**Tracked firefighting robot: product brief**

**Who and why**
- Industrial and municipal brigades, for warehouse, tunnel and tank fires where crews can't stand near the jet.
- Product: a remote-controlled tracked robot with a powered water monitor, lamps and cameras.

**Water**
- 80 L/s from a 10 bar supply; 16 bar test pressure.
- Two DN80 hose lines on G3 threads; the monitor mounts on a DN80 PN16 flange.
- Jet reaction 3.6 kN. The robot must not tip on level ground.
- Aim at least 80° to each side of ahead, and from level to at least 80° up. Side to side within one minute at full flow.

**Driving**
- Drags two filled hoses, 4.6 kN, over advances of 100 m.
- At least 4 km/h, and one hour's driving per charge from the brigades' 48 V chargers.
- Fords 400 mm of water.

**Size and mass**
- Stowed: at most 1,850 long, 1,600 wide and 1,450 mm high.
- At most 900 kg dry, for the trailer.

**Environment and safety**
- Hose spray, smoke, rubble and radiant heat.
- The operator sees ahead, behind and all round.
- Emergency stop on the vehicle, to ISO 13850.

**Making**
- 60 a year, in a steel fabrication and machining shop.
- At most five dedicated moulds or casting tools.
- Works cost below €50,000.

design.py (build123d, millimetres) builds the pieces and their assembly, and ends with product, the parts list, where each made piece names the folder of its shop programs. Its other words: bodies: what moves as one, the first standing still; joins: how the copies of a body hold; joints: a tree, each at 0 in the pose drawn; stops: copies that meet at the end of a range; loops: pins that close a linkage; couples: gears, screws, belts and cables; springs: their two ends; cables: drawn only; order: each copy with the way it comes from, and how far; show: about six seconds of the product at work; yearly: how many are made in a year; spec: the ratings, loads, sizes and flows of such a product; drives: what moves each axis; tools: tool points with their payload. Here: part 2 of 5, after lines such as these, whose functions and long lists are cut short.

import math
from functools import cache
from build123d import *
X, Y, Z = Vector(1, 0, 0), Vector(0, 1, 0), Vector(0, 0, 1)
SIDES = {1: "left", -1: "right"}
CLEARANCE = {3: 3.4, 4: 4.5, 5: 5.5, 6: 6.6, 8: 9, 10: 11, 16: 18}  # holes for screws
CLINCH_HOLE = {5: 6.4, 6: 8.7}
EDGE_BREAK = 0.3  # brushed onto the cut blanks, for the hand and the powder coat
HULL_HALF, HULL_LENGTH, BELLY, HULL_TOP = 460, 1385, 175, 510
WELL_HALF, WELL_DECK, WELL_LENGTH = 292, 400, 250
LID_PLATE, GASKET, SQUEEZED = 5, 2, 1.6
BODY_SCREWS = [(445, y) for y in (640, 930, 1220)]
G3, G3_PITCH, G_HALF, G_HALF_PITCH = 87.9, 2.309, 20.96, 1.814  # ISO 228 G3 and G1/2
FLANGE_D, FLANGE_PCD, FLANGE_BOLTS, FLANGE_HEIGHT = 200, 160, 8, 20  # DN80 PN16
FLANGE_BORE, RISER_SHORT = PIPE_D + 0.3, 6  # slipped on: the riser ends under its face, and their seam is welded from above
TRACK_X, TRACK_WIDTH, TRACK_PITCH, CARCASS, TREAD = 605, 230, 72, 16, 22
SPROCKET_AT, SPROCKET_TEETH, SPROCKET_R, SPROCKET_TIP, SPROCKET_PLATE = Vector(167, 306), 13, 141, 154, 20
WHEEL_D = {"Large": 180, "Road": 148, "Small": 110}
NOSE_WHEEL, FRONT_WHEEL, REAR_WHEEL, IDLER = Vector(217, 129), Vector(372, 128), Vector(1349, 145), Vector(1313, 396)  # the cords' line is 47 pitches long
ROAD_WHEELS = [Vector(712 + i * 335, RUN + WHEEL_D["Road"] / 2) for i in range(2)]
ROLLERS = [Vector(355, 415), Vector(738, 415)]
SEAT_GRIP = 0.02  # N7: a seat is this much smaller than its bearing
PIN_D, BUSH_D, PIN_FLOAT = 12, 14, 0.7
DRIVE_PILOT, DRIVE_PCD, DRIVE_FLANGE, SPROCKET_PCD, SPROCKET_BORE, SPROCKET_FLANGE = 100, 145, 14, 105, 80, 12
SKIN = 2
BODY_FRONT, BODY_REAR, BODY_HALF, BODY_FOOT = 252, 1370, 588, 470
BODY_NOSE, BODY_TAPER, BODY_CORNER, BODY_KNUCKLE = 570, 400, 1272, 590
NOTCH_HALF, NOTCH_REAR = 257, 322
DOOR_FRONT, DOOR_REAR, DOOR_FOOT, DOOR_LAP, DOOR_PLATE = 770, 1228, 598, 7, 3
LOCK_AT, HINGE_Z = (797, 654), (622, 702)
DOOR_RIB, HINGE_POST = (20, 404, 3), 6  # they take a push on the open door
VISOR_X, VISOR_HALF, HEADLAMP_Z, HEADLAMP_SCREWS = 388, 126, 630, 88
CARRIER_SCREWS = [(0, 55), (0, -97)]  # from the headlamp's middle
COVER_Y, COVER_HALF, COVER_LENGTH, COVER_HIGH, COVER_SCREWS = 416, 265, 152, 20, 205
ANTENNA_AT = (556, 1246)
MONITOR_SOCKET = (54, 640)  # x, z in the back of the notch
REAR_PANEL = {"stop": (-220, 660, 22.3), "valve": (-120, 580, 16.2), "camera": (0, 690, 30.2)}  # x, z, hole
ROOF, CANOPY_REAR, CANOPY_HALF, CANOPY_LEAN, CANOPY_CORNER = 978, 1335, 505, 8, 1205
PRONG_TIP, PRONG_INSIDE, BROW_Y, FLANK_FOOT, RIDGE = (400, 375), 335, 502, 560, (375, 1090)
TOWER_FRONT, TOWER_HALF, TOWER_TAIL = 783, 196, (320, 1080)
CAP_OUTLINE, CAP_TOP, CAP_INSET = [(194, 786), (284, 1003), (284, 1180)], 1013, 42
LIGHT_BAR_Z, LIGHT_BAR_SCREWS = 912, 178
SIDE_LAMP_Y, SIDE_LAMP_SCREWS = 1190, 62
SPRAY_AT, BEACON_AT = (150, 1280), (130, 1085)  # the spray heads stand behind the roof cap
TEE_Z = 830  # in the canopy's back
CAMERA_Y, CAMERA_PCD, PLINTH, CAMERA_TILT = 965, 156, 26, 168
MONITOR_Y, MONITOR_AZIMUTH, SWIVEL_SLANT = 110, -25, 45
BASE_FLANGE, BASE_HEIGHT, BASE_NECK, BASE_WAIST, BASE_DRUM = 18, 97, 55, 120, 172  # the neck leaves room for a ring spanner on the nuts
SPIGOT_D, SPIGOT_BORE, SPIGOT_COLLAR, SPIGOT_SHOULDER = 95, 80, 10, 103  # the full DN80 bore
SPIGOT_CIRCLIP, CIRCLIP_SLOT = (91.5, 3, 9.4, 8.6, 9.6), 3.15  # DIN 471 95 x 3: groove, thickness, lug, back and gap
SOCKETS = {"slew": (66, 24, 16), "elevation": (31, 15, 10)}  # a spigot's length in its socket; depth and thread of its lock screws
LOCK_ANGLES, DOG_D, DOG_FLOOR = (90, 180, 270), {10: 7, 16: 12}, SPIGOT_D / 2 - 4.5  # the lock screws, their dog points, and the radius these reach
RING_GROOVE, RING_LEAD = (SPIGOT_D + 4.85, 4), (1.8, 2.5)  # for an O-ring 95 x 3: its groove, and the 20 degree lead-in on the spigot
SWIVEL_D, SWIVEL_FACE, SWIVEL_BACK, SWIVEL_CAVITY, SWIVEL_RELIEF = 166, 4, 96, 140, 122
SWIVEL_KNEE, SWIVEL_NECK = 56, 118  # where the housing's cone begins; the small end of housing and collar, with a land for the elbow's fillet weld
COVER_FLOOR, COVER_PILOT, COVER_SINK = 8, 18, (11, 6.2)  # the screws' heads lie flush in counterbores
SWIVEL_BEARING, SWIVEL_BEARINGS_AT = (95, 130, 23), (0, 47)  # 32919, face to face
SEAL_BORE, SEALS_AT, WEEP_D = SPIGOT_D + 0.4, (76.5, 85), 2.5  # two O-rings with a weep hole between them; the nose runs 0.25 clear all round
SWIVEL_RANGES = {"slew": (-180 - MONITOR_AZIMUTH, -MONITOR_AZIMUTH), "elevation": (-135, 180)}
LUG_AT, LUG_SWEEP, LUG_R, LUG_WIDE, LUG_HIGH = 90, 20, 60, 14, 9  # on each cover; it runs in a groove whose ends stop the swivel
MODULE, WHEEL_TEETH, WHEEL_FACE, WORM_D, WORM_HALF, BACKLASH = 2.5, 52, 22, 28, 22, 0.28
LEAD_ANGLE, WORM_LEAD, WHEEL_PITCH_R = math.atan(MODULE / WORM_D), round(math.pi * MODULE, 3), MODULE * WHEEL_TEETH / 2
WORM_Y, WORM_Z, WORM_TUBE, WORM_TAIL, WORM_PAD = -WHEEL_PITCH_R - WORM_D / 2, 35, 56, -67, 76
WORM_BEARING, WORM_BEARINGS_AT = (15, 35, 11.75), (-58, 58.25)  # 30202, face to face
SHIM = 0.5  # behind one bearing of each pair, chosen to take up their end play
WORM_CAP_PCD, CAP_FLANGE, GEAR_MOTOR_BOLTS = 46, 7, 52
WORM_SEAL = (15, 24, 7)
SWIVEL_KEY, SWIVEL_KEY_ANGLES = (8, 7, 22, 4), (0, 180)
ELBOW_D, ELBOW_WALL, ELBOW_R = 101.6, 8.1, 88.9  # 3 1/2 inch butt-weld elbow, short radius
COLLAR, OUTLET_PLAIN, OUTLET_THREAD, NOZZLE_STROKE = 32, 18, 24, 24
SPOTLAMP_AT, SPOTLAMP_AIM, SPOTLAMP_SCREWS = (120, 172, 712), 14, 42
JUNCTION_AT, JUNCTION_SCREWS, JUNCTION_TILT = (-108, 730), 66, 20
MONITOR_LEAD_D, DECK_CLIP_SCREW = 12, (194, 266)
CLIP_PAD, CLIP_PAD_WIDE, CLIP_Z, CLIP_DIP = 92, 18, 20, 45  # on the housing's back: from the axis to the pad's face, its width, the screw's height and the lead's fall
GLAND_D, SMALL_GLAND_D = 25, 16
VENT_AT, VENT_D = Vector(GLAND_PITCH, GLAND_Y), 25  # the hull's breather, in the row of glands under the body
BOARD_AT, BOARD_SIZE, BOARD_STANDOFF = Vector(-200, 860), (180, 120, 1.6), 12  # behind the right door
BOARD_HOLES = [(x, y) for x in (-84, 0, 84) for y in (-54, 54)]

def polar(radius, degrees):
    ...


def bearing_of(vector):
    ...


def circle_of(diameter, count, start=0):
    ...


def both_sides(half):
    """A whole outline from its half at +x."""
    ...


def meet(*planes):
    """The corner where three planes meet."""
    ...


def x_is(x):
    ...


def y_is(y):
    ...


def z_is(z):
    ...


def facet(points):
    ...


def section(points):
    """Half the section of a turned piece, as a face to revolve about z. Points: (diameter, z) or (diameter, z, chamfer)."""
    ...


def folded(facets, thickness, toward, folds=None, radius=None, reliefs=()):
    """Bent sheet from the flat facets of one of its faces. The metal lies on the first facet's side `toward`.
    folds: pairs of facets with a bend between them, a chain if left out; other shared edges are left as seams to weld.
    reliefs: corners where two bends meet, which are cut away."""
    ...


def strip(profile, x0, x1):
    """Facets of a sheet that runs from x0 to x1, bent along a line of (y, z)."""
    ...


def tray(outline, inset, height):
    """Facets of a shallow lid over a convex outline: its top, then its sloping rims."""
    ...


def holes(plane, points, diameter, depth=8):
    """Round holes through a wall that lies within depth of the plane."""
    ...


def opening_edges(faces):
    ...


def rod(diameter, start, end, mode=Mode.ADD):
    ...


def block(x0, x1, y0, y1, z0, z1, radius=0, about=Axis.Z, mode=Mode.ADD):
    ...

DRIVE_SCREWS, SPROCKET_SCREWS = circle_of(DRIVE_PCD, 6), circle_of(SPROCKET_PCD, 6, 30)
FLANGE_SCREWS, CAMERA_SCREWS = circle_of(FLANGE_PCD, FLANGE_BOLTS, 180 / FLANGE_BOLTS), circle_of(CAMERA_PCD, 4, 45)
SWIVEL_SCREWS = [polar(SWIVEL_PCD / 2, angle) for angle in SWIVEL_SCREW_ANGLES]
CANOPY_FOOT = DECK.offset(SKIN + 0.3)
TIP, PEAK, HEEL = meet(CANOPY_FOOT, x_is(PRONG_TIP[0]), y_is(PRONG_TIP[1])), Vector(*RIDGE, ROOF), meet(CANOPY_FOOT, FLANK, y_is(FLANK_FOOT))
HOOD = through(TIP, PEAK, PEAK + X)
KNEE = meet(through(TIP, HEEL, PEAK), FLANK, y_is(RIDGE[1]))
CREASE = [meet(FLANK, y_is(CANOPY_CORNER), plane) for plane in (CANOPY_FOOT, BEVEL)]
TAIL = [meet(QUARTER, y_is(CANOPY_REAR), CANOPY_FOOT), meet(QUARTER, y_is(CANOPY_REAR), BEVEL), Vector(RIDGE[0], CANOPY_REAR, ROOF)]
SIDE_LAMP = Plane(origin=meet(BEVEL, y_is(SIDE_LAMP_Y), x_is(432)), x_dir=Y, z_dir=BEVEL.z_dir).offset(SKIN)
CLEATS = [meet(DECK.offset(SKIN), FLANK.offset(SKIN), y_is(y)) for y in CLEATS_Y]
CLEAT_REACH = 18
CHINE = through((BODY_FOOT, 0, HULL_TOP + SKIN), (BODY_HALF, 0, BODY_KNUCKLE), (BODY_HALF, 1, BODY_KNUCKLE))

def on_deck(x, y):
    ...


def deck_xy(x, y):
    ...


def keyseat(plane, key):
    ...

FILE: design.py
def make_end_plate():
    with BuildPart() as plate:
        revolve(section([(17, 0), (70, 0, 0.5), (70, 8, 1.5), (17, 8)]))
    return plate.part


def make_sprocket():
    with BuildPart() as sprocket:
        with BuildSketch():
            Circle(SPROCKET_R)
            with PolarLocations(0, SPROCKET_TEETH):
                Polygon((SPROCKET_R - 4, -15), (SPROCKET_TIP, -7), (SPROCKET_TIP, 7), (SPROCKET_R - 4, 15), align=None)
            Circle(SPROCKET_BORE / 2, mode=Mode.SUBTRACT)
            with Locations(*SPROCKET_SCREWS):
                Circle(CLEARANCE[10] / 2, mode=Mode.SUBTRACT)
            with PolarLocations(0, 6):
                SlotArc(Edge.make_circle(100, start_angle=-11, end_angle=11), 36, mode=Mode.SUBTRACT)
        extrude(amount=SPROCKET_PLATE)
    return sprocket.part


# ---------------------------------------------------------------- Body
def door_outline(inset):
    front, rear = DOOR_FRONT + inset, DOOR_REAR - inset
    with BuildSketch() as outline:
        Polygon((front, DOOR_FOOT + inset), (rear, DOOR_FOOT + inset), (rear, on_deck(0, rear).Z - 6 - inset), (front, on_deck(0, front).Z - 6 - inset), align=None)
        fillet(outline.vertices(), 12)
    return outline.sketch


def body_side_blank():
    nose, shoulder, corner = (on_deck(*p) for p in ((BODY_NOSE, BODY_FRONT), (BODY_HALF, BODY_TAPER), (BODY_HALF, BODY_CORNER)))
    low_nose, low_shoulder, low_corner = (meet(CHINE, x_is(p.X), y_is(p.Y)) for p in (nose, shoulder, corner))
    foot = [Vector(BODY_FOOT, y, HULL_TOP + SKIN) for y in (BODY_FRONT, BODY_REAR)]
    vents = Plane(meet(CHINE, x_is(528), y_is(1010)), x_dir=Y, z_dir=CHINE.z_dir)
    with BuildPart() as side:
        add(folded([[shoulder, corner, low_corner, low_shoulder], [nose, shoulder, low_shoulder, low_nose], [corner, on_deck(BODY_FOOT, BODY_REAR), foot[1], low_corner],
                    [low_nose, low_shoulder, low_corner, foot[1], foot[0]], [*foot, foot[1] - X * 38, foot[0] - X * 38]], SKIN, X,
                   [(0, 1), (0, 2), (0, 3), (3, 4)], reliefs=[low_shoulder, low_corner]))
        extrude(x_is(BODY_HALF) * door_outline(DOOR_LAP), amount=SKIN, both=True, mode=Mode.SUBTRACT)
        with BuildSketch(vents):
            with Locations(*[(column * 44 + row % 2 * 22 - 165, row * 22 - 33) for column in range(8) for row in range(4)]):
                SlotOverall(28, 9)
        extrude(amount=2 * SKIN, both=True, mode=Mode.SUBTRACT)
        holes(z_is(HULL_TOP), BODY_SCREWS, CLEARANCE[6], 3)
    return side.part


@cache
def make_left_body_side():
    with BuildPart() as side:
        add(body_side_blank())
        walls, chine = side.faces().filter_by(Axis.X), side.faces().filter_by(CHINE).sort_by(Axis.X)[-1]
        chamfer(opening_edges([*walls, chine]), EDGE_BREAK)  # the doorway, inside and out, and the vents
    return side.part


def make_right_body_side():
    with BuildPart() as side:
        add(mirror(make_left_body_side(), Plane.YZ, mode=Mode.PRIVATE))
    return side.part


def make_body_front():
    def post(x, y):
        return [Vector(x, y, HULL_TOP), on_deck(x, y)]

    def pod(s):
        return [*post(s * NOTCH_HALF, BODY_FRONT), on_deck(s * BODY_NOSE, BODY_FRONT), (s * BODY_NOSE, BODY_FRONT, meet(CHINE, x_is(BODY_NOSE), y_is(0)).Z), (s * (BODY_FOOT - 3), BODY_FRONT, HULL_TOP)]

    posts = [post(NOTCH_HALF, BODY_FRONT), post(NOTCH_HALF, NOTCH_REAR), post(-NOTCH_HALF, NOTCH_REAR), post(-NOTCH_HALF, BODY_FRONT)]
    with BuildPart() as front:
        add(folded([pod(1), *[a + b[::-1] for a, b in zip(posts, posts[1:])], pod(-1)], SKIN, -Y))
        holes(y_is(BODY_FRONT), [(s * VISOR_X + x, HEADLAMP_Z + z) for s in SIDES for x, z in CARRIER_SCREWS], CLEARANCE[5])
        with BuildSketch(y_is(BODY_FRONT)), Locations(*both_sides([(VISOR_X, HEADLAMP_Z - 7)])):
            RectangleRounded(2 * VISOR_HALF - 14, 62, 3)
        extrude(amount=SKIN, mode=Mode.SUBTRACT)
        holes(y_is(NOTCH_REAR), [MONITOR_SOCKET], GLAND_D + 0.4)
    return front.part


def make_body_back():
    with BuildPart() as back:
        with BuildSketch():
            Polygon(*both_sides([(BODY_FOOT, HULL_TOP), (BODY_FOOT, on_deck(0, BODY_REAR).Z)]), align=None)
            for x, z, hole in REAR_PANEL.values():
                with Locations((x, z)):
                    Circle(hole / 2 + 0.1, mode=Mode.SUBTRACT)
        extrude(amount=SKIN)
    return back.part


def make_body_deck():
    edge = [(NOTCH_HALF, NOTCH_REAR), (NOTCH_HALF, BODY_FRONT), (BODY_NOSE, BODY_FRONT), (BODY_HALF, BODY_TAPER), (BODY_HALF, BODY_CORNER), (BODY_FOOT, BODY_REAR)]
    with BuildPart() as deck:
        with BuildSketch():
            Polygon(*both_sides([deck_xy(*p) for p in edge]), align=None)
            with Locations(deck_xy(0, 950)):
                RectangleRounded(920, 700, 30, mode=Mode.SUBTRACT)  # under the canopy
            with Locations(deck_xy(0, COVER_Y)):
                RectangleRounded(340, 90, 15, mode=Mode.SUBTRACT)  # to the hull's glands and the back of the monitor's socket
                with GridLocations(2 * COVER_SCREWS, 0, 2, 1):
                    Circle(7.1 / 2, mode=Mode.SUBTRACT)
            with Locations(*both_sides([deck_xy(c.X + CLEAT_REACH, c.Y) for c in CLEATS])):
                Circle(CLINCH_HOLE[6] / 2, mode=Mode.SUBTRACT)
            with Locations(deck_xy(*ANTENNA_AT)):
                Circle(16.4 / 2, mode=Mode.SUBTRACT)
        extrude(amount=SKIN)
    return deck.part


def make_deck_cover():
    outline = both_sides([(COVER_HALF, -COVER_LENGTH / 2), (COVER_HALF, COVER_LENGTH / 2)])
    with BuildPart() as cover:
        add(folded(tray(outline, 22, COVER_HIGH), SKIN, Z, [(0, i + 1) for i in range(4)]))
        holes(z_is(COVER_HIGH), [(s * COVER_SCREWS, 0) for s in SIDES], CLEARANCE[5], 3)
    return cover.part


def make_door():
    with BuildPart() as door:
        with BuildSketch():
            add(door_outline(0))
            with Locations(LOCK_AT):
                Circle(19.3 / 2, mode=Mode.SUBTRACT)
        extrude(amount=DOOR_PLATE)
    return door.part


def make_door_rib():
    with BuildPart() as rib:
        with BuildSketch():
            Rectangle(*DOOR_RIB[:2], align=(Align.CENTER, Align.MAX))
        extrude(amount=DOOR_RIB[2] / 2, both=True)
    return rib.part


def make_hinge_post():
    front, rear = DOOR_REAR - DOOR_LAP + 2, BODY_CORNER - 5
    with BuildPart() as post:
        with BuildSketch():
            Polygon((front, BODY_KNUCKLE + 3), (rear, BODY_KNUCKLE + 3), (rear, on_deck(0, rear).Z), (front, on_deck(0, front).Z), align=None)
        extrude(amount=HINGE_POST / 2, both=True)
    return post.part


def make_visor():
    """From the middle of the headlamp, on the pod's face."""
    front, rear, foot = (-44, 25), (0, 44), -38
    with BuildPart() as visor:
        add(folded([*strip([front, rear], -VISOR_HALF, VISOR_HALF), *[[(x, *front), (x, *rear), (x, rear[0], foot), (x, front[0], foot)] for x in (-VISOR_HALF, VISOR_HALF)]], SKIN, Z, [(0, 1), (0, 2)]))
    return visor.part


def make_lamp_carrier():
    with BuildPart() as plate:
        with BuildSketch() as outline:
            Polygon(*both_sides([(18, -109), (VISOR_HALF - 2, -46), (VISOR_HALF - 2, 63)]), align=None)
            fillet(outline.vertices(), 5)
            Circle(10 / 2, mode=Mode.SUBTRACT)
            with Locations(*both_sides([(HEADLAMP_SCREWS, 0)]), *CARRIER_SCREWS):
                Circle(CLINCH_HOLE[5] / 2, mode=Mode.SUBTRACT)
        extrude(amount=-SKIN)
    return plate.part


def make_corner_pad():
    with BuildPart() as pad:
        with BuildSketch():
            RectangleRounded(48, 88, 3)
        extrude(amount=3)
    return pad.part


# ---------------------------------------------------------------- Canopy
@cache
def make_left_flank():
    with BuildPart() as flank:
        add(folded([[HEEL, CREASE[0], CREASE[1], KNEE], [TIP, HEEL, KNEE, PEAK], [KNEE, CREASE[1], TAIL[1], TAIL[2], PEAK], [CREASE[0], TAIL[0], TAIL[1], CREASE[1]]], SKIN, X,
                   [(0, 1), (0, 2), (0, 3)], reliefs=[KNEE, CREASE[1]]))
        holes(SIDE_LAMP, [(s * SIDE_LAMP_SCREWS, 0) for s in SIDES], CLINCH_HOLE[5], 3)
        holes(SIDE_LAMP, [(0, 0)], 10, 3)
    return flank.part


def make_right_flank():
    with BuildPart() as flank:
        add(mirror(make_left_flank(), Plane.YZ, mode=Mode.PRIVATE))
    return flank.part


def make_hood():
    def on_hood(x, y):
        return meet(HOOD, x_is(x), y_is(y))

    relief = 3
    brow = on_hood(PRONG_INSIDE - relief, BROW_Y)
    half = [brow, on_hood(brow.X, BROW_Y + 7), on_hood(PRONG_INSIDE, BROW_Y + 7), on_hood(PRONG_INSIDE, TIP.Y), TIP, PEAK]
    with BuildPart() as hood:
        add(folded([both_sides(half), both_sides([PEAK, TAIL[2]]), both_sides([brow, meet(CANOPY_FOOT, x_is(brow.X), y_is(BROW_Y))])], SKIN, Z, [(0, 1), (0, 2)]))
        with BuildSketch(Plane(on_hood(0, 940), x_dir=X, z_dir=HOOD.z_dir)):
            RectangleRounded(340, 260, 30)  # under the tower
        extrude(amount=SKIN, mode=Mode.SUBTRACT)
        holes(z_is(ROOF), both_sides([SPRAY_AT]), G_HALF + 0.5, 3)
    return hood.part


def make_prong_cheek():
    corners = [meet(plane, x_is(0), y_is(y)) for plane, y in ((CANOPY_FOOT, TIP.Y + 8), (CANOPY_FOOT, BROW_Y + 7), (HOOD, BROW_Y + 7), (HOOD, TIP.Y + 8))]
    with BuildPart() as cheek:
        with BuildSketch():
            Polygon(*[(p.Y, p.Z) for p in corners], align=None)
        extrude(amount=SKIN)
    return cheek.part


def make_canopy_back():
    with BuildPart() as back:
        with BuildSketch():
            Polygon(*both_sides([(p.X, p.Z) for p in TAIL]), align=None)
            with Locations((0, TEE_Z)):
                Circle(GLAND_D / 2 + 0.2, mode=Mode.SUBTRACT)
        extrude(amount=SKIN)
    return back.part


def tower_blank():
    def post(x, y):
        return [meet(HOOD.offset(SKIN), x_is(x), y_is(y)), Vector(x, y, ROOF)]

    posts = [post(*p) for p in both_sides([TOWER_TAIL, (TOWER_HALF, TOWER_FRONT)])]
    with BuildPart() as tower:
        add(folded([a + b[::-1] for a, b in zip(posts, posts[1:])], SKIN, X))
        for corner, tail in ((posts[1][1], posts[0][1]), (posts[2][1], posts[3][1])):
            along = (tail - corner).normalized()
            with BuildSketch(Plane(corner - Z * 18, x_dir=along, z_dir=along.cross(Z))):
                for i in range(13):
                    up = (-1) ** i
                    with Locations((24 + i * 15, 0)):
                        Polygon((-9, -8 * up), (9, -8 * up), (0, 8 * up), align=None)  # a row of vents
            extrude(amount=2 * SKIN, both=True, mode=Mode.SUBTRACT)
        holes(y_is(TOWER_FRONT), [(s * LIGHT_BAR_SCREWS, LIGHT_BAR_Z) for s in SIDES], CLINCH_HOLE[5], 3)
        holes(y_is(TOWER_FRONT), [(0, LIGHT_BAR_Z)], 10, 3)
    return tower.part


def make_tower():
    with BuildPart() as tower:
        add(tower_blank())
        pierced = tower.faces().filter_by(lambda face: face.inner_wires()).sort_by(Axis.X)
        chamfer(opening_edges([pierced[0], pierced[-1]]), EDGE_BREAK)  # the vents
    return tower.part


def make_tower_top():
    with BuildPart() as top:
        with BuildSketch():
            Polygon(*both_sides([(TOWER_HALF, TOWER_FRONT), TOWER_TAIL, (TOWER_TAIL[0], TOWER_TAIL[1] + 4)]), align=None)
            with Locations((0, CAMERA_Y - 10)):
                RectangleRounded(320, 210, 30, mode=Mode.SUBTRACT)
        extrude(amount=SKIN)
    return top.part


def make_roof_cap():
    high = CAP_TOP - ROOF - SKIN
    with BuildPart() as cap:
        add(folded(tray(both_sides(CAP_OUTLINE), CAP_INSET, high), SKIN, Z, [(0, i + 1) for i in range(6)]))
        holes(z_is(high), [p + Y * CAMERA_Y for p in CAMERA_SCREWS], CLINCH_HOLE[6], 3)
        holes(z_is(high), [(0, CAMERA_Y)], 40, 3)
        holes(z_is(high), [BEACON_AT], 16.4, 3)
    return cap.part


def make_cleat():
    """Along y; it holds the canopy down on the deck."""
    top = Z.rotate(Axis.Y, -CANOPY_LEAN) * 24
    with BuildPart() as cleat:
        add(folded([[(0, -16, 0), (30, -16, 0), (30, 16, 0), (0, 16, 0)], [(0, -16, 0), (0, 16, 0), top + Y * 16, top - Y * 16]], 3, Z))
        holes(Plane.XY, [(CLEAT_REACH, 0)], CLEARANCE[6])
    return cleat.part


def make_camera_plinth():
    with BuildPart() as plinth:
        revolve(section([(136, 0, 0.5), (170, 0, 1), (170, PLINTH, 1), (136, PLINTH, 0.5)]))
        holes(Plane.XY, CAMERA_SCREWS, CLEARANCE[6], PLINTH)
    return plinth.part


# ---------------------------------------------------------------- Monitor
BASE_LOCKS = [polar(1, angle + MONITOR_AZIMUTH) for angle in LOCK_ANGLES]
COLLAR_LOCKS = [polar(1, 180 - angle) for angle in LOCK_ANGLES]
STOP_WIDE, STOP_DEEP, STOP_REACH = LUG_WIDE + 1, LUG_HIGH + COVER_FLOOR - SPIGOT_COLLAR + 0.5, LUG_SWEEP / 2 - 0.5
STOP_GROOVES = {"slew": [MONITOR_AZIMUTH + LUG_AT + end + s * STOP_REACH for end, s in zip(SWIVEL_RANGES["slew"], (-1, 1))],
                "elevation": [180 - LUG_AT - end + s * STOP_REACH for end, s in zip(reversed(SWIVEL_RANGES["elevation"]), (-1, 1))]}  # from and to, in base and collar
LUG_ENDS = (LUG_AT - LUG_SWEEP / 2, LUG_AT + LUG_SWEEP / 2)
SOCKET_RINGS = {name: root - 9 for name, (root, _, _) in SOCKETS.items()}  # depth at which a socket's O-ring groove begins


def stop_outline(ends, width):
    with BuildSketch() as outline:
        SlotArc(Edge.make_three_point_arc(*[polar(LUG_R, angle) for angle in (ends[0], sum(ends) / 2, ends[1])]), width)
    return outline.sketch


def ring_groove(bore, z, groove=RING_GROOVE):
    """The four corners of an O-ring's groove, from z upward."""
    return [(bore, z), (groove[0], z), (groove[0], z + groove[1]), (bore, z + groove[1])]


def monitor_base_blank():
    floor = BASE_HEIGHT - SOCKETS["slew"][0] - 1
    return section([(100, 0), (FLANGE_D - 8, 0, 1), (FLANGE_D - 8, BASE_FLANGE, 1), (BASE_WAIST, BASE_FLANGE), (BASE_WAIST, BASE_NECK), (BASE_DRUM, BASE_NECK, 3),
                    (BASE_DRUM, BASE_HEIGHT - 13), (BASE_DRUM + 6, BASE_HEIGHT - 13), (BASE_DRUM + 6, BASE_HEIGHT, 4), (SPIGOT_D, BASE_HEIGHT, 0.5),
                    *ring_groove(SPIGOT_D, BASE_HEIGHT - SOCKET_RINGS["slew"] - RING_GROOVE[1])[::-1], (SPIGOT_D, floor), (SPIGOT_BORE, floor), (SPIGOT_BORE, floor - 4)])


def make_monitor_base():
    _, depth, screw = SOCKETS["slew"]
    with BuildPart() as base:
        revolve(monitor_base_blank())
        extrude(z_is(BASE_HEIGHT) * stop_outline(STOP_GROOVES["slew"], STOP_WIDE), amount=STOP_DEEP, dir=-Z, mode=Mode.SUBTRACT)
        holes(Plane.XY, FLANGE_SCREWS, CLEARANCE[16], BASE_FLANGE)
        for way in BASE_LOCKS:
            rod(screw, Z * (BASE_HEIGHT - depth) + way * DOG_FLOOR, Z * (BASE_HEIGHT - depth) + way * BASE_DRUM, Mode.SUBTRACT)  # M16
    return base.part


def make_flange_gasket():
    with BuildPart() as gasket:
        with BuildSketch():
            Circle(FLANGE_D / 2 - 4)
            Circle(FLANGE_BORE / 2, mode=Mode.SUBTRACT)
            with Locations(*FLANGE_SCREWS):
                Circle(CLEARANCE[16] / 2, mode=Mode.SUBTRACT)
        extrude(amount=GASKET)
    return gasket.part


SPIGOT_RING, SPIGOT_END = SWIVEL_BEARINGS_AT[1] + SWIVEL_BEARING[2], SWIVEL_BACK - 4
SPIGOT_SEAT, SPIGOT_NOSE, SPIGOT_ROOT = SPIGOT_D + 0.01, SPIGOT_D - 0.1, SPIGOT_D - 0.06  # k5 under the bearings, f7 in the socket


def spigot_blank(swivel):
    root, (ease, lead), groove = -SPIGOT_COLLAR - SOCKETS[swivel][0], RING_LEAD, SPIGOT_CIRCLIP[0]
    return section([(SPIGOT_BORE, root, 0.5), (SPIGOT_ROOT - ease, root), (SPIGOT_ROOT, root + lead), (SPIGOT_ROOT, -SPIGOT_COLLAR), (SPIGOT_SHOULDER - ease, -SPIGOT_COLLAR),
                    (SPIGOT_SHOULDER, lead - SPIGOT_COLLAR), (SPIGOT_SHOULDER, 0, 0.5), (SPIGOT_SEAT, 0), (SPIGOT_SEAT, SPIGOT_RING), (groove, SPIGOT_RING), (groove, SPIGOT_RING + CIRCLIP_SLOT),
                    (SPIGOT_NOSE, SPIGOT_RING + CIRCLIP_SLOT), (SPIGOT_NOSE, SPIGOT_END - lead), (SPIGOT_NOSE - ease, SPIGOT_END), (SPIGOT_BORE, SPIGOT_END, 2)])


def spigot(swivel):
    """Its root slides into a socket up to the shoulder; three dog points clock it there and hold it against the water's thrust."""
    _, depth, screw = SOCKETS[swivel]
    with BuildPart() as part:
        revolve(spigot_blank(swivel))
        for angle in SWIVEL_KEY_ANGLES:
            keyseat(Plane(polar(SPIGOT_D / 2, angle) + Z * WORM_Z, x_dir=Z, z_dir=polar(1, angle)), SWIVEL_KEY)
        for angle in LOCK_ANGLES:
            rod(DOG_D[screw] + 0.1, polar(DOG_FLOOR, angle) - Z * (SPIGOT_COLLAR + depth), polar(SPIGOT_D, angle) - Z * (SPIGOT_COLLAR + depth), Mode.SUBTRACT)
    return part.part


def make_spigot():
    return spigot("elevation")


def make_slew_spigot():  # its long root takes the jet's tipping moment
    return spigot("slew")


COVER_BORE = SPIGOT_SHOULDER + 0.4
WIPER_GROOVE, WIPER_AT, PILOT_GROOVE, PILOT_RING_AT = (SPIGOT_SHOULDER + 3.3, 2.7), -5.7, (SWIVEL_CAVITY - 3.2, 2.7), 8  # for O-rings of 2 mm cord


def swivel_cover_blank(ring=0):
    """ring: the height of the ring that is left on its outer face, for the lug to be milled from."""
    seat, pilot, outside = SWIVEL_BEARING[1] - SEAT_GRIP, SWIVEL_CAVITY - 0.06, 2 * LUG_R + LUG_WIDE + 2
    face = [(COVER_BORE, -COVER_FLOOR - ring), (outside, -COVER_FLOOR - ring), (outside, -COVER_FLOOR)] if ring else [(COVER_BORE, -COVER_FLOOR)]
    return section([*face, (SWIVEL_D, -COVER_FLOOR, 1), (SWIVEL_D, SWIVEL_FACE, 0.5), (pilot, SWIVEL_FACE), *ring_groove(pilot, PILOT_RING_AT, PILOT_GROOVE), (pilot, COVER_PILOT, 0.8),
                    (seat, COVER_PILOT, 0.8), (seat, -SHIM), (SWIVEL_RELIEF - 2, -SHIM), (SWIVEL_RELIEF - 2, -1), (COVER_BORE, -1, 0.3), *ring_groove(COVER_BORE, WIPER_AT, WIPER_GROOVE)[::-1]])


def make_swivel_cover():
    with BuildPart() as cover:
        revolve(swivel_cover_blank())
        extrude(z_is(-COVER_FLOOR) * stop_outline(LUG_ENDS, LUG_WIDE), amount=LUG_HIGH, dir=-Z)
        holes(Plane.XY, SWIVEL_SCREWS, CLEARANCE[6], SWIVEL_FACE)
        holes(z_is(-COVER_FLOOR), SWIVEL_SCREWS, *COVER_SINK)
    return cover.part


WORM_AXIS = Plane((0, WORM_Y, WORM_Z), x_dir=Y, z_dir=X)
MOTOR_SCREWS = [(a * GEAR_MOTOR_BOLTS / 2, b * GEAR_MOTOR_BOLTS / 2) for a in SIDES for b in SIDES]
WORM_CAP_SCREWS = circle_of(WORM_CAP_PCD, 4, 45)
COVER_TAP, CAP_TAP, PAD_TAP = 16, 11, 14  # depths
PAD_PLATE = 12
WORM_SEAT, WORM_MOUTH = WORM_BEARING[1] - SEAT_GRIP, 0.6  # and its lead-in
WEEP_Z = (sum(SEALS_AT) + RING_GROOVE[1]) / 2
WEEP_SPOT_D, WEEP_SPOT_AT = 6, 65  # a spot face in the cone, this far from the axis, starts the weep hole square


def swivel_core(stock=0):
    """The room inside the housing: cover pilot and wheel's room, bearing seat, and the bore for the seals, each with its lead-in. The grooves are not cast."""
    cavity, seat, relief, seal = (d - 2 * stock for d in (SWIVEL_CAVITY, SWIVEL_BEARING[1] - SEAT_GRIP, SWIVEL_RELIEF, SEAL_BORE))
    face, floor, shoulder, mouth, lip = (z - stock for z in (SWIVEL_FACE, SWIVEL_BEARINGS_AT[1], SPIGOT_RING, SPIGOT_RING + 4, SPIGOT_END + 1))
    grooves = [] if stock else [corner for z in SEALS_AT for corner in ring_groove(seal, z)]
    port = ELBOW_D - 2 * ELBOW_WALL
    with BuildPart() as core:
        revolve(section([(0, face), (cavity + 1.4, face), (cavity, face + 2), (cavity, floor), (seat, floor, 1), (seat, shoulder), (relief, shoulder), (relief, mouth), (seal, mouth, 1),
                         *grooves, (seal, lip), (port, lip), (port, SWIVEL_BACK), (0, SWIVEL_BACK)]))
    return core.part

def swivel_body(stock=0):
    """The housing's outside; stock is left on the faces that are machined."""
    half = CLIP_PAD_WIDE / 2
    with BuildPart() as body:
        revolve(section([(0, SWIVEL_FACE - stock), (SWIVEL_D, SWIVEL_FACE - stock), (SWIVEL_D, SWIVEL_KNEE), (SWIVEL_NECK, SWIVEL_BACK), (0, SWIVEL_BACK)]))
        fillet(body.edges().filter_by(GeomType.CIRCLE).sort_by(Axis.Z)[1], 30)
        rod(WORM_TUBE, (WORM_TAIL - stock, WORM_Y, WORM_Z), (WORM_PAD, WORM_Y, WORM_Z))
        block(WORM_PAD - PAD_PLATE, WORM_PAD + stock, WORM_Y - 32, WORM_Y + 31, WORM_Z - 32, WORM_Z + 32, 6, Axis.X)
        block(WORM_PAD - 2 * PAD_PLATE, WORM_PAD - PAD_PLATE, WORM_Y + 16, WORM_Y + 31, WORM_Z - 32, WORM_Z + 32, 6, Axis.X)  # a web fills the wedge behind the pad
        block(-CLIP_PAD - stock, 0, -half, half, CLIP_Z - half, WORM_Z + half, half - 1, Axis.X)  # for the lead's clip
        rod(SWIVEL_D + 2, (0, 0, 0), (0, 0, SWIVEL_FACE - stock), Mode.SUBTRACT)  # the motor's pad clears the cover
    return body.part


def make_swivel_housing():
    mouth = WORM_SEAT + 2 * WORM_MOUTH
    with BuildPart() as housing:
        add(swivel_body())
        add(swivel_core(), mode=Mode.SUBTRACT)
        add(WORM_AXIS * turned([(0, WORM_TAIL), (mouth, WORM_TAIL), (WORM_SEAT, WORM_TAIL + WORM_MOUTH), (WORM_SEAT, WORM_PAD - WORM_MOUTH), (mouth, WORM_PAD), (0, WORM_PAD)]), mode=Mode.SUBTRACT)
        holes(z_is(SWIVEL_FACE), SWIVEL_SCREWS, 6, COVER_TAP)  # M6
        holes(WORM_AXIS.offset(WORM_TAIL), WORM_CAP_SCREWS, 5, CAP_TAP)  # M5
        holes(WORM_AXIS.offset(WORM_PAD), MOTOR_SCREWS, 5, PAD_TAP)  # M5
        holes(x_is(-CLIP_PAD), [(0, CLIP_Z)], 5, PAD_TAP)  # M5
        rod(6, Z * WORM_Z, X * SWIVEL_D + Z * WORM_Z, Mode.SUBTRACT)  # M6, for the grease nipple
        rod(WEEP_SPOT_D, X * WEEP_SPOT_AT + Z * WEEP_Z, X * SWIVEL_D + Z * WEEP_Z, Mode.SUBTRACT)
        rod(WEEP_D, Z * WEEP_Z, X * SWIVEL_D + Z * WEEP_Z, Mode.SUBTRACT)
    return housing.part


WHEEL_BORE, WHEEL_KEYWAY = SPIGOT_SEAT + 0.03, SPIGOT_D / 2 + 3.3


def wheel_gap():
    """One tooth gap of the throated wheel: an involute gap, swept round the worm at its lead angle."""
    pressure, hob = math.radians(20), 22  # the hobbed flanks are drawn as arcs of this radius
    radii = (WHEEL_PITCH_R - 1.25 * MODULE, WHEEL_PITCH_R, WHEEL_PITCH_R + 1.4 * MODULE)

    def flank(side, radius):
        roll = math.acos(WHEEL_PITCH_R * math.cos(pressure) / radius)
        return polar(radius, side * math.degrees((WORM_LEAD / 2 + BACKLASH) / 2 / WHEEL_PITCH_R - math.tan(pressure) + pressure + math.tan(roll) - roll))

    left, right = ([flank(side, radius) for radius in radii] for side in SIDES)
    gap = Face(Wire([Edge.make_three_point_arc(*left), Edge.make_line(left[2], right[2]), Edge.make_three_point_arc(*right[::-1]), Edge.make_line(right[0], left[0])]))
    axis = Axis(X * (WHEEL_PITCH_R + hob), Y.rotate(Axis.X, -math.degrees(LEAD_ANGLE)))
    return Pos(0, 0, WORM_Z) * Solid.revolve(gap.rotate(axis, -70), 140, axis)


def make_worm_wheel():  # bought, throated, of aluminium bronze
    start, end, low, high = SWIVEL_BEARING[2], SWIVEL_BEARINGS_AT[1], WORM_Z - WHEEL_FACE / 2, WORM_Z + WHEEL_FACE / 2
    outside, hub, gap = 2 * WHEEL_PITCH_R + 3 * MODULE, SPIGOT_SHOULDER + 1, wheel_gap()
    with BuildPart() as wheel:
        revolve(section([(WHEEL_BORE, start, 0.5), (hub, start), (hub + 4, low), (outside, low), (outside, high), (hub + 4, high), (hub, end), (WHEEL_BORE, end, 0.5)]))
        with Locations(Z * WORM_Z):
            Torus(-WORM_Y, WORM_D / 2 - MODULE, mode=Mode.SUBTRACT)  # the throat
        add([Rot(0, 0, k * 360 / WHEEL_TEETH) * gap for k in range(WHEEL_TEETH)], mode=Mode.SUBTRACT, clean=False)
        add(Solid.make_box(2 * WHEEL_KEYWAY, SWIVEL_KEY[0], 2 * WORM_Z, Plane((-WHEEL_KEYWAY, -SWIVEL_KEY[0] / 2, 0))), mode=Mode.SUBTRACT, clean=False)
    return wheel.part


WORM_NECK, WORM_END, WORM_STUB, WORM_LAND = 21, 85, -112, 14.9
WORM_JOURNAL = WORM_BEARING[0] + 0.015  # m6
WORM_HEX, WORM_HEX_FROM = 13, (-79, 70.5)  # one end lies in the motor; the other carries the handwheel, and beyond it takes a 250 mm ratchet to aim under flow
WORM_FLATS = WORM_HEX - 0.2  # as milled: a slip fit in handwheel and motor, within the 12.73 to 13 of an ISO 4014 head
WORM_GROOVE = WORM_LEAD / 2 - 2.5 * MODULE * math.tan(math.radians(20))  # width at the root


def worm_blank():
    journal, left, right, outside = WORM_JOURNAL, WORM_BEARINGS_AT[0] + WORM_BEARING[2], WORM_BEARINGS_AT[1], WORM_D + 2 * MODULE
    return section([(0, WORM_STUB), (WORM_LAND, WORM_STUB, 0.8), (WORM_LAND, WORM_BEARINGS_AT[0] - 2), (journal, WORM_BEARINGS_AT[0] - 1), (journal, left), (WORM_NECK, left), (WORM_NECK, -WORM_HALF),
                    (outside, -WORM_HALF, 2), (outside, WORM_HALF, 2), (WORM_NECK, WORM_HALF), (WORM_NECK, right), (journal, right), (journal, WORM_HEX_FROM[1] - 1.5),
                    (WORM_LAND, WORM_HEX_FROM[1] - 0.5), (WORM_LAND, WORM_END, 0.8), (0, WORM_END)])


def make_worm():
    root, top = WORM_D / 2 - 1.25 * MODULE, WORM_D / 2 + MODULE + 0.3
    flare = WORM_GROOVE / 2 + (top - root) * math.tan(math.radians(20))
    gap = facet([(root, 0, -WORM_GROOVE / 2), (top, 0, -flare), (top, 0, flare), (root, 0, WORM_GROOVE / 2)])
    turn = Solid.sweep(gap, Wire([Edge.make_helix(WORM_LEAD, WORM_LEAD, WORM_D / 2)]), is_frenet=True)
    with BuildPart() as worm:
        revolve(worm_blank())
        for start, end in zip(WORM_HEX_FROM, (WORM_STUB, WORM_END)):
            with BuildSketch(z_is(start)):
                Circle(WORM_NECK / 2)
                RegularPolygon(WORM_FLATS / 2, 6, major_radius=False, mode=Mode.SUBTRACT)
            extrude(amount=end - start, mode=Mode.SUBTRACT)
        for k in range(-4, 4):
            add(Pos(0, 0, k * WORM_LEAD) * turn, mode=Mode.SUBTRACT, clean=False)
    return worm.part


def make_worm_cap():
    pilot, seat = WORM_TAIL - WORM_BEARINGS_AT[0] + SHIM, WORM_BEARING[1] - 0.1
    with BuildPart() as cap:
        revolve(section([(16, CAP_FLANGE - WORM_SEAL[2]), (WORM_SEAL[1], CAP_FLANGE - WORM_SEAL[2]), (WORM_SEAL[1], CAP_FLANGE, 0.5), (WORM_TUBE, CAP_FLANGE, 0.5), (WORM_TUBE, 0),
                         (seat, 0), (seat, pilot, 0.5), (28, pilot), (28, pilot + 2), (16, pilot + 2)]))
        holes(Plane.XY, WORM_CAP_SCREWS, CLEARANCE[5])
    return cap.part


COLLAR_D = 140
LOCK_SPOT_D, LOCK_SPOT_AT = 12, 64.5  # spot faces in the cone, this far from the axis, start the lock screws' holes square


def collar_blank():
    return section([(SPIGOT_D, 0, 0.5), (COLLAR_D, 0, 0.5), (COLLAR_D, 12), (SWIVEL_NECK, COLLAR), (SPIGOT_D, COLLAR, 1), *ring_groove(SPIGOT_D, SOCKET_RINGS["elevation"])[::-1]])


def make_collar():
    _, depth, screw = SOCKETS["elevation"]
    with BuildPart() as collar:
        revolve(collar_blank())
        extrude(stop_outline(STOP_GROOVES["elevation"], STOP_WIDE), amount=STOP_DEEP, dir=Z, mode=Mode.SUBTRACT)
        for way in COLLAR_LOCKS:
            rod(LOCK_SPOT_D, Z * depth + way * LOCK_SPOT_AT, Z * depth + way * COLLAR_D, Mode.SUBTRACT)
            rod(screw, Z * depth + way * DOG_FLOOR, Z * depth + way * COLLAR_D, Mode.SUBTRACT)  # M10
    return collar.part


def make_outlet():
    end = OUTLET_PLAIN + OUTLET_THREAD + 4
    with BuildPart() as outlet:  # G3 for the nozzle
        revolve(section([(74, 0, 5), (ELBOW_D, 0), (ELBOW_D, OUTLET_PLAIN, 1), (84, OUTLET_PLAIN), (84, OUTLET_PLAIN + 5), (G3, OUTLET_PLAIN + 5), (G3, end, 1.5), (74, end, 0.5)]))
    return outlet.part


# The turret's frame: on the slew axis at floor level, x toward the jet
BASE_Z = WELL_DECK + FLANGE_HEIGHT + SQUEEZED
SLEW_Z = BASE_Z + BASE_HEIGHT + SPIGOT_COLLAR
ELBOW_END = Pos(ELBOW_R, 0, 0) * Rot(0, SWIVEL_SLANT, 0) * Pos(-ELBOW_R, 0, 0)
UPPER_SWIVEL = Pos(0, 0, SLEW_Z + SWIVEL_BACK) * ELBOW_END * Pos(0, 0, SWIVEL_BACK) * Rot(180, 0, 0)
BRACKET = 6


def make_lamp_bracket():
    wall, (x, y, z) = WORM_TUBE / 2 - WORM_Y, SPOTLAMP_AT
    low, left, right = z - BRACKET, 15, 85
    with BuildPart() as bracket:
        add(folded([[(left, wall, low), (right, wall, low), (right, wall + 16, low), (x + 56, wall + 16, low), (x + 56, y + 52, low), (x - 36, y + 52, low), (left, wall + 30, low)],
                    [(left, wall, low), (right, wall, low), (right, wall, z + 32), (left + 25, wall, z + 60), (left, wall, z + 60)]], BRACKET, Z, radius=1.5 * BRACKET))
        holes(z_is(z), [Vector(x, y) + polar(s * SPOTLAMP_SCREWS, 90 + SPOTLAMP_AIM) for s in SIDES], 5)  # M5
    return bracket.part


def make_junction_lug():
    foot, centre, along = SLEW_Z + SWIVEL_BACK, Vector(*JUNCTION_AT), polar(1, 90 + JUNCTION_TILT)
    with BuildPart() as lug:
        with BuildSketch():
            with Locations(centre):
                RectangleRounded(2 * JUNCTION_SCREWS + 24, 44, 8, rotation=90 + JUNCTION_TILT)
            Polygon(centre - along * 60, (-60, foot + 6), (0, foot + 6), (0, foot + 70), centre + along * 20, align=None)
            with Locations((ELBOW_R, foot)):
                Circle(ELBOW_R + ELBOW_D / 2, mode=Mode.SUBTRACT)  # it stands on the elbow's back
            with Locations(*[centre + along * (s * JUNCTION_SCREWS) for s in SIDES]):
                Circle(5 / 2, mode=Mode.SUBTRACT)  # M5
        extrude(amount=LID_PLATE / 2, both=True)
    return lug.part


def make_controller_board():
    with BuildPart() as board:
        with BuildSketch():
            Rectangle(*BOARD_SIZE[:2])
            with Locations(*BOARD_HOLES):
                Circle(3.2 / 2, mode=Mode.SUBTRACT)
        extrude(amount=BOARD_SIZE[2])
    return board.part


# ---------------------------------------------------------------- Standard parts
PITCH = {3: 0.5, 4: 0.7, 5: 0.8, 6: 1, 8: 1.25, 10: 1.5, 12: 1.75, 16: 2}
WASHERS = {"Washer M5": (5.3, 10, 1), "Washer M10": (10.5, 20, 2), "Washer M16": (17, 30, 3), "Sealing washer M6": (6.7, 10, 1), "Sealing washer M10": (10.7, 16, 1.5)}  # bore, outside, thickness


def turned(points):
    with BuildPart() as part:
        revolve(section(points))
    return part.part


def ring(bore, outside, z0, z1):
    return turned([(bore, z0), (outside, z0), (outside, z1), (bore, z1)])


def hexagon(across, z0, z1, mode=Mode.ADD):
    add(Solid.extrude(facet([polar(across / math.sqrt(3), a) + Z * z0 for a in range(0, 360, 60)]), Z * (z1 - z0)), mode=mode)


def screw_heads(places, diameter):
    """The heads of a bought unit's own screws, each standing out along its z."""
    head = turned([(0, -1.5), (diameter, -1.5), (diameter, 2, 1), (diameter / 2.5, 2), (diameter / 2.5, 1), (0, 1)])
    add([place * head for place in places])


def make_cap_screw(d, length):  # ISO 4762
    head, key = {3: (5.5, 2.5), 4: (7, 3), 5: (8.5, 4), 6: (10, 5), 8: (13, 6), 10: (16, 8)}[d]
    with BuildPart() as screw:
        revolve(section([(0, -length), (d, -length, 0.6), (d, 0), (head, 0), (head, d, d / 10), (0, d)]))
        hexagon(key, 0.45 * d, d, Mode.SUBTRACT)
    return screw.part


def make_button_screw(d, length):  # ISO 7380
    head, high, key = {5: (9.5, 2.75, 3), 6: (10.5, 3.3, 4)}[d]
    with BuildPart() as screw:
        revolve(section([(0, -length), (d, -length, 0.6), (d, 0), (head, 0), (head, 0.15 * high), (0.8 * head, 0.65 * high), (0.5 * head, high), (0, high)]))
        hexagon(key, 0.35 * high, high, Mode.SUBTRACT)
    return screw.part


def make_hex_bolt(d, length):  # ISO 4017
    across, high = {10: (16, 6.4), 16: (24, 10)}[d]
    with BuildPart() as bolt:
        revolve(section([(0, -length), (d, -length, 0.6), (d, 0), (0, 0)]))
        hexagon(across, 0, high)
    return bolt.part


def make_washer(name):
    bore, outside, thickness = WASHERS[name]
    return ring(bore, outside, 0, thickness)


def make_lock_screw(d, length):  # ISO 4028, from the tip of its dog point
    with BuildPart() as screw:
        revolve(section([(0, 0), (DOG_D[d], 0), (DOG_D[d], d / 2), (d, d / 2, 1), (d, length, 1), (0, length)]))
        hexagon(d / 2, length - 0.6 * d, length, Mode.SUBTRACT)
    return screw.part


# Grease nipple DIN 71412 A M6
GREASE_NIPPLE_D = 6  # thread, major diameter
GREASE_NIPPLE_DEEP = 5.5  # length of the thread
GREASE_NIPPLE_AF = 7  # hexagon, across flats
GREASE_NIPPLE_BODY = 3  # height of the hexagon
GREASE_NIPPLE_ANGLE = 0  # the head's lean from the thread's axis
GREASE_NIPPLE_Z = 3  # height at which the head's axis leaves the thread's
GREASE_NIPPLE_OUT = 0  # along the head's axis to its foot
GREASE_NIPPLE_HEAD = 6.5  # diameter of the head's bead, which the coupler grips


def make_grease_nipple_nipple():
    lean = math.radians(GREASE_NIPPLE_ANGLE)
    along = (math.sin(lean), 0, math.cos(lean))
    with BuildPart() as nipple:
        Cylinder(GREASE_NIPPLE_D / 2, GREASE_NIPPLE_DEEP, align=(Align.CENTER, Align.CENTER, Align.MAX))
        chamfer(nipple.edges().group_by(Axis.Z)[0], 0.6)
        with BuildSketch():
            RegularPolygon(GREASE_NIPPLE_AF / 2, 6, major_radius=False, rotation=30)  # a flat faces +x
        extrude(amount=GREASE_NIPPLE_BODY)
        with BuildSketch(Plane(origin=(0, 0, GREASE_NIPPLE_Z), x_dir=(along[2], 0, -along[0]), z_dir=(0, -1, 0))):  # half the head
            f = GREASE_NIPPLE_OUT
            Polygon((0, 0), (3, 0), (3, f), (2.45, f + 1.4), (2.45, f + 2.8), (GREASE_NIPPLE_HEAD / 2, f + 3.8), (GREASE_NIPPLE_HEAD / 2, f + 4.9), (1.6, f + 7.5), (0, f + 7.5), align=None)
        revolve(axis=Axis((0, 0, GREASE_NIPPLE_Z), along))
        with Locations(Plane(origin=(0, 0, GREASE_NIPPLE_Z), x_dir=(along[2], 0, -along[0]), z_dir=along).offset(GREASE_NIPPLE_OUT + 7.5)):
            Cylinder(1, 1, mode=Mode.SUBTRACT)
            with Locations((0, 0, -0.9)):
                Sphere(0.9)  # the ball that closes it
        with Locations((0, 0, -GREASE_NIPPLE_DEEP)):
            Cylinder(1.25, GREASE_NIPPLE_DEEP + GREASE_NIPPLE_Z, align=(Align.CENTER, Align.CENTER, Align.MIN), mode=Mode.SUBTRACT)
    return nipple.part


def make_nut(d, across, high):
    with BuildPart() as nut:
        hexagon(across, 0, high)
        rod(d, (0, 0, 0), (0, 0, high), Mode.SUBTRACT)
    return nut.part


def make_clinch_nut(d):
    body, high = {5: (8.7, 2), 6: (11, 4)}[d]
    return turned([(d, -0.9), (CLINCH_HOLE[d], -0.9), (CLINCH_HOLE[d], 0), (body, 0), (body, high), (d, high)])


def make_bush():
    return turned([(PIN_D + 0.04, -1), (20, -1), (20, 0), (BUSH_D + 0.04, 0), (BUSH_D + 0.04, 8), (PIN_D + 0.04, 8)])


def make_circlip(groove, thick, lug, back, gap):  # DIN 471
    inner = groove / 2
    with BuildPart() as clip:
        with BuildSketch():
            with Locations((0, 0.2 * back)):
                Circle(inner + 0.8 * back)
            Rectangle(gap + 2 * lug, inner + lug, align=(Align.CENTER, Align.MAX))
            Circle(inner + lug, mode=Mode.INTERSECT)
            Circle(inner, mode=Mode.SUBTRACT)
            Rectangle(gap, 2 * inner, align=(Align.CENTER, Align.MAX), mode=Mode.SUBTRACT)
        extrude(amount=thick)
    return clip.part


def make_inner_ring(bearing):
    bore, outside, width = bearing
    return ring(bore, bore + 0.32 * (outside - bore), 0, width)


def make_outer_ring(bearing):
    bore, outside, width = bearing
    inner, race = bore + 0.32 * (outside - bore) + 0.1, bore + 0.76 * (outside - bore)
    return turned([(inner, 0.3), (race, 0.3), (race, 0), (outside, 0), (outside, width), (race, width), (race, width - 0.3), (inner, width - 0.3)])


# The worm's taper roller bearing 30202
THRUST_BORE = 15  # bore
THRUST_OD = 35  # outside diameter
THRUST_T = 11.75  # width in all, back to back
THRUST_B = 11  # width of the inner ring
THRUST_CW = 10  # width of the outer ring
THRUST_RI = 0.6  # inner ring: corner radius at the back, smallest
THRUST_RO = 0.6  # outer ring: corner radius at the back, smallest
THRUST_ROLLER = 4.7  # roller diameter, middle
THRUST_N = 14  # rollers
THRUST_ANGLE = 13.134  # outer raceway from the axis
THRUST_LEAN = 11.067  # roller axis from the shaft's axis
THRUST_APEX = -57.987  # height where the cones meet
THRUST_S = 65.118  # from there to the roller's middle


def make_thrust_outer_ring():
    slope = math.tan(math.radians(THRUST_ANGLE))
    with BuildPart() as ring:
        Cylinder(THRUST_OD / 2, THRUST_CW, align=(Align.CENTER, Align.CENTER, Align.MIN))
        fillet(ring.edges().filter_by(GeomType.CIRCLE).sort_by(Axis.Z)[0], THRUST_RO)
        Cone(0.04 - THRUST_APEX * slope, 0.04 + (THRUST_CW - THRUST_APEX) * slope, THRUST_CW, align=(Align.CENTER, Align.CENTER, Align.MIN), mode=Mode.SUBTRACT)
    return ring.part


def make_thrust_inner_ring():
    half = math.radians(THRUST_ANGLE - THRUST_LEAN)  # the roller's own taper
    slope = math.tan(math.radians(THRUST_LEAN) - half)
    long = 0.68 * THRUST_B
    low, high = THRUST_T - 0.87 * THRUST_B, THRUST_T - 0.19 * THRUST_B  # the raceway lies between two ribs
    r_low, r_high = (low - THRUST_APEX) * slope + 0.05, (high - THRUST_APEX) * slope + 0.05
    cage = (THRUST_BORE + THRUST_OD) / 4 + 0.2 * THRUST_ROLLER
    flare = 0.41 * THRUST_B * math.tan(math.radians(THRUST_LEAN))
    with BuildPart() as ring:
        with Locations((0, 0, (low + high) / 2)):
            Cone(cage - flare, cage + flare, 0.82 * THRUST_B)
            Cone(cage - flare - 0.12 * THRUST_ROLLER, cage + flare - 0.12 * THRUST_ROLLER, 0.82 * THRUST_B, mode=Mode.SUBTRACT)
        with Locations(*[Rot(0, 0, 360 * k / THRUST_N) * Pos(0, 0, THRUST_APEX) * Rot(0, THRUST_LEAN, 0) * Pos(0, 0, THRUST_S) for k in range(THRUST_N)]):
            Cone((THRUST_S - long / 2) * math.tan(half), (THRUST_S + long / 2) * math.tan(half), long)
        with BuildSketch(Plane.XZ):
            Polygon((THRUST_BORE / 2, THRUST_T - THRUST_B), (r_low + 0.12 * THRUST_ROLLER, THRUST_T - THRUST_B), (r_low + 0.12 * THRUST_ROLLER, low), (r_low, low), (r_high, high),
                    (r_high + 0.35 * THRUST_ROLLER, high), (r_high + 0.35 * THRUST_ROLLER, THRUST_T), (THRUST_BORE / 2, THRUST_T), align=None)
        revolve(axis=Axis.Z)
        fillet(ring.edges().filter_by(GeomType.CIRCLE).group_by(Axis.Z)[-1].sort_by(SortBy.RADIUS)[0], THRUST_RI)
    return ring.part


def make_o_ring(bore, cord):
    with BuildPart() as seal:
        Torus((bore + cord) / 2, cord / 2)
    return seal.part


def make_key(key):
    width, high, length, _ = key
    with BuildPart() as part:
        with BuildSketch():
            SlotOverall(length, width)
        extrude(amount=high)
    return part.part


def make_gland(d, cable):
    with BuildPart() as gland:
        revolve(section([(0, -8), (d, -8), (d, 8), (d + 3, 8), (d + 3, d + 4, 3), (0, d + 4)]))
        hexagon(d + 5, 0, 6)
        rod(cable, (0, 0, -8), (0, 0, d + 4), Mode.SUBTRACT)
    return gland.part


def make_hull_vent():  # its membrane passes air and keeps water out
    with BuildPart() as vent:
        revolve(section([(0, -8), (VENT_D, -8, 1), (VENT_D, 6), (28, 6), (28, 15, 1), (0, 15)]))
        hexagon(30, 0, 6)
        for start, end in ((-8, 6.5), (7, 13)):  # under and over the membrane
            rod(19, Z * start, Z * end, Mode.SUBTRACT)
        for way in (X, Y):
            rod(5, Z * 10 - way * 15, Z * 10 + way * 15, Mode.SUBTRACT)
    return vent.part


# P-clip for the monitor's lead
P_CLIP_D = MONITOR_LEAD_D  # diameter of the cable that it holds
P_CLIP_W = 12  # width of the steel band
P_CLIP_T = 0.8  # thickness of the band
P_CLIP_LINER = 1.5  # thickness of the rubber under the band
P_CLIP_BEND = 1.5  # inner radius of the upper leg's bend
P_CLIP_HOLE = 5.3  # screw hole
P_CLIP_HX = 13.5  # from the cable's axis to the screw
P_CLIP_END = 19.5  # from the cable's axis to the legs' end
P_CLIP_RUN = 5.93  # straight rubber on the lower leg
P_CLIP_ARC = 289  # how far the rubber goes round the loop
P_CLIP_WIDE = 14.4  # width over the rubber
P_CLIP_LEGS = 2 * P_CLIP_T + 0.2  # height of both legs under the washer


def make_p_clip_band():
    r, b = P_CLIP_D / 2 + P_CLIP_LINER + P_CLIP_T / 2, P_CLIP_BEND + P_CLIP_T / 2  # to the middle of the band: the loop, the upper leg's bend
    zl, zu = r + P_CLIP_T / 2, P_CLIP_LEGS - P_CLIP_T / 2
    fall = math.asin((zl - zu - b) / (r + b))
    xb = (r + b) * math.cos(fall)
    deg = math.degrees(fall)
    with BuildPart() as band:
        with BuildLine(Plane.XZ) as path:
            Line((P_CLIP_END, P_CLIP_T / 2), (0, P_CLIP_T / 2))
            CenterArc((0, zl), r, -90, -270 - deg)
            CenterArc((xb, zu + b), b, 180 - deg, 90 + deg)
            Line((xb, zu), (P_CLIP_END, zu))
        with BuildSketch(Plane(origin=(P_CLIP_END, 0, P_CLIP_T / 2), x_dir=(0, 1, 0), z_dir=(-1, 0, 0))):
            Rectangle(P_CLIP_W, P_CLIP_T)
        sweep(path=path.line)
        with Locations((P_CLIP_HX, 0)):
            Cylinder(P_CLIP_HOLE / 2, 10, mode=Mode.SUBTRACT)
        fillet(band.edges().filter_by(Axis.Z).group_by(Axis.X)[-1], 0.4 * P_CLIP_W)  # the legs' rounded ends
    return band.part


def make_p_clip_liner():
    r = P_CLIP_D / 2 + P_CLIP_LINER  # the band's inside
    zl = r + P_CLIP_T
    with BuildPart() as liner:
        with BuildSketch(Plane.YZ) as channel:  # a channel that grips the band's edges
            with Locations((0, (P_CLIP_T + P_CLIP_LINER - 0.8) / 2)):
                Rectangle(P_CLIP_WIDE, P_CLIP_T + P_CLIP_LINER + 0.8)
            with Locations((0, P_CLIP_T / 2)):
                Rectangle(P_CLIP_W + 0.1, P_CLIP_T + 0.1, mode=Mode.SUBTRACT)
            with Locations((0, -0.5)):
                Rectangle(P_CLIP_W - 4, 1.2, mode=Mode.SUBTRACT)
        extrude(amount=P_CLIP_RUN)
        revolve(channel.sketch, axis=Axis((0, 0, zl), (0, 1, 0)), revolution_arc=P_CLIP_ARC)
        split(bisect_by=Plane.XY)  # the screw presses the lips flat on the face below
    return liner.part


def make_board_standoff():
    with BuildPart() as standoff:
        hexagon(5.5, 0, BOARD_STANDOFF)
        rod(3, (0, 0, -5), (0, 0, 0))
        rod(3, (0, 0, BOARD_STANDOFF - 7), (0, 0, BOARD_STANDOFF), Mode.SUBTRACT)
    return standoff.part


# ---------------------------------------------------------------- Track and dampers, bought
TRACK_WHEELS = [(SPROCKET_AT, SPROCKET_R), *[(centre, WHEEL_D[size] / 2) for centre, size in (
    (NOSE_WHEEL, "Small"), (FRONT_WHEEL, "Large"), (ROAD_WHEELS[1], "Road"), (REAR_WHEEL, "Large"), (IDLER, "Road"), (ROLLERS[0], "Small"))]]
TRACK_TURNS = [bearing_of(b - a) - math.degrees(math.acos((r - s) / (b - a).length)) for (a, r), (b, s) in zip(TRACK_WHEELS, TRACK_WHEELS[1:] + TRACK_WHEELS[:1])]
TRACK_WRAPS = [(centre, radius, TRACK_TURNS[i - 1], (TRACK_TURNS[i] - TRACK_TURNS[i - 1]) % 360) for i, (centre, radius) in enumerate(TRACK_WHEELS)]


def track_line(offset):
    """The closed line round the wheels, offset outward from the running face."""
    arcs = [[centre + polar(radius + offset, start + wrap * k / 2) for k in range(3)] for centre, radius, start, wrap in TRACK_WRAPS]
    return Wire([edge for arc, after in zip(arcs, arcs[1:] + arcs[:1]) for edge in (Edge.make_three_point_arc(*arc), Edge.make_line(arc[2], after[0]))])


def track_rows():
    """Places at every half pitch, from the sprocket's first tooth: x outward from the cords, y along them."""
    cords = track_line(CARCASS / 2)
    count = 2 * round(cords.length / TRACK_PITCH)
    points = [(cords.position_at(i / count), cords.tangent_at(i / count)) for i in range(count)]
    return [Plane(p, x_dir=t.cross(Z), z_dir=Z).location for p, t in points]
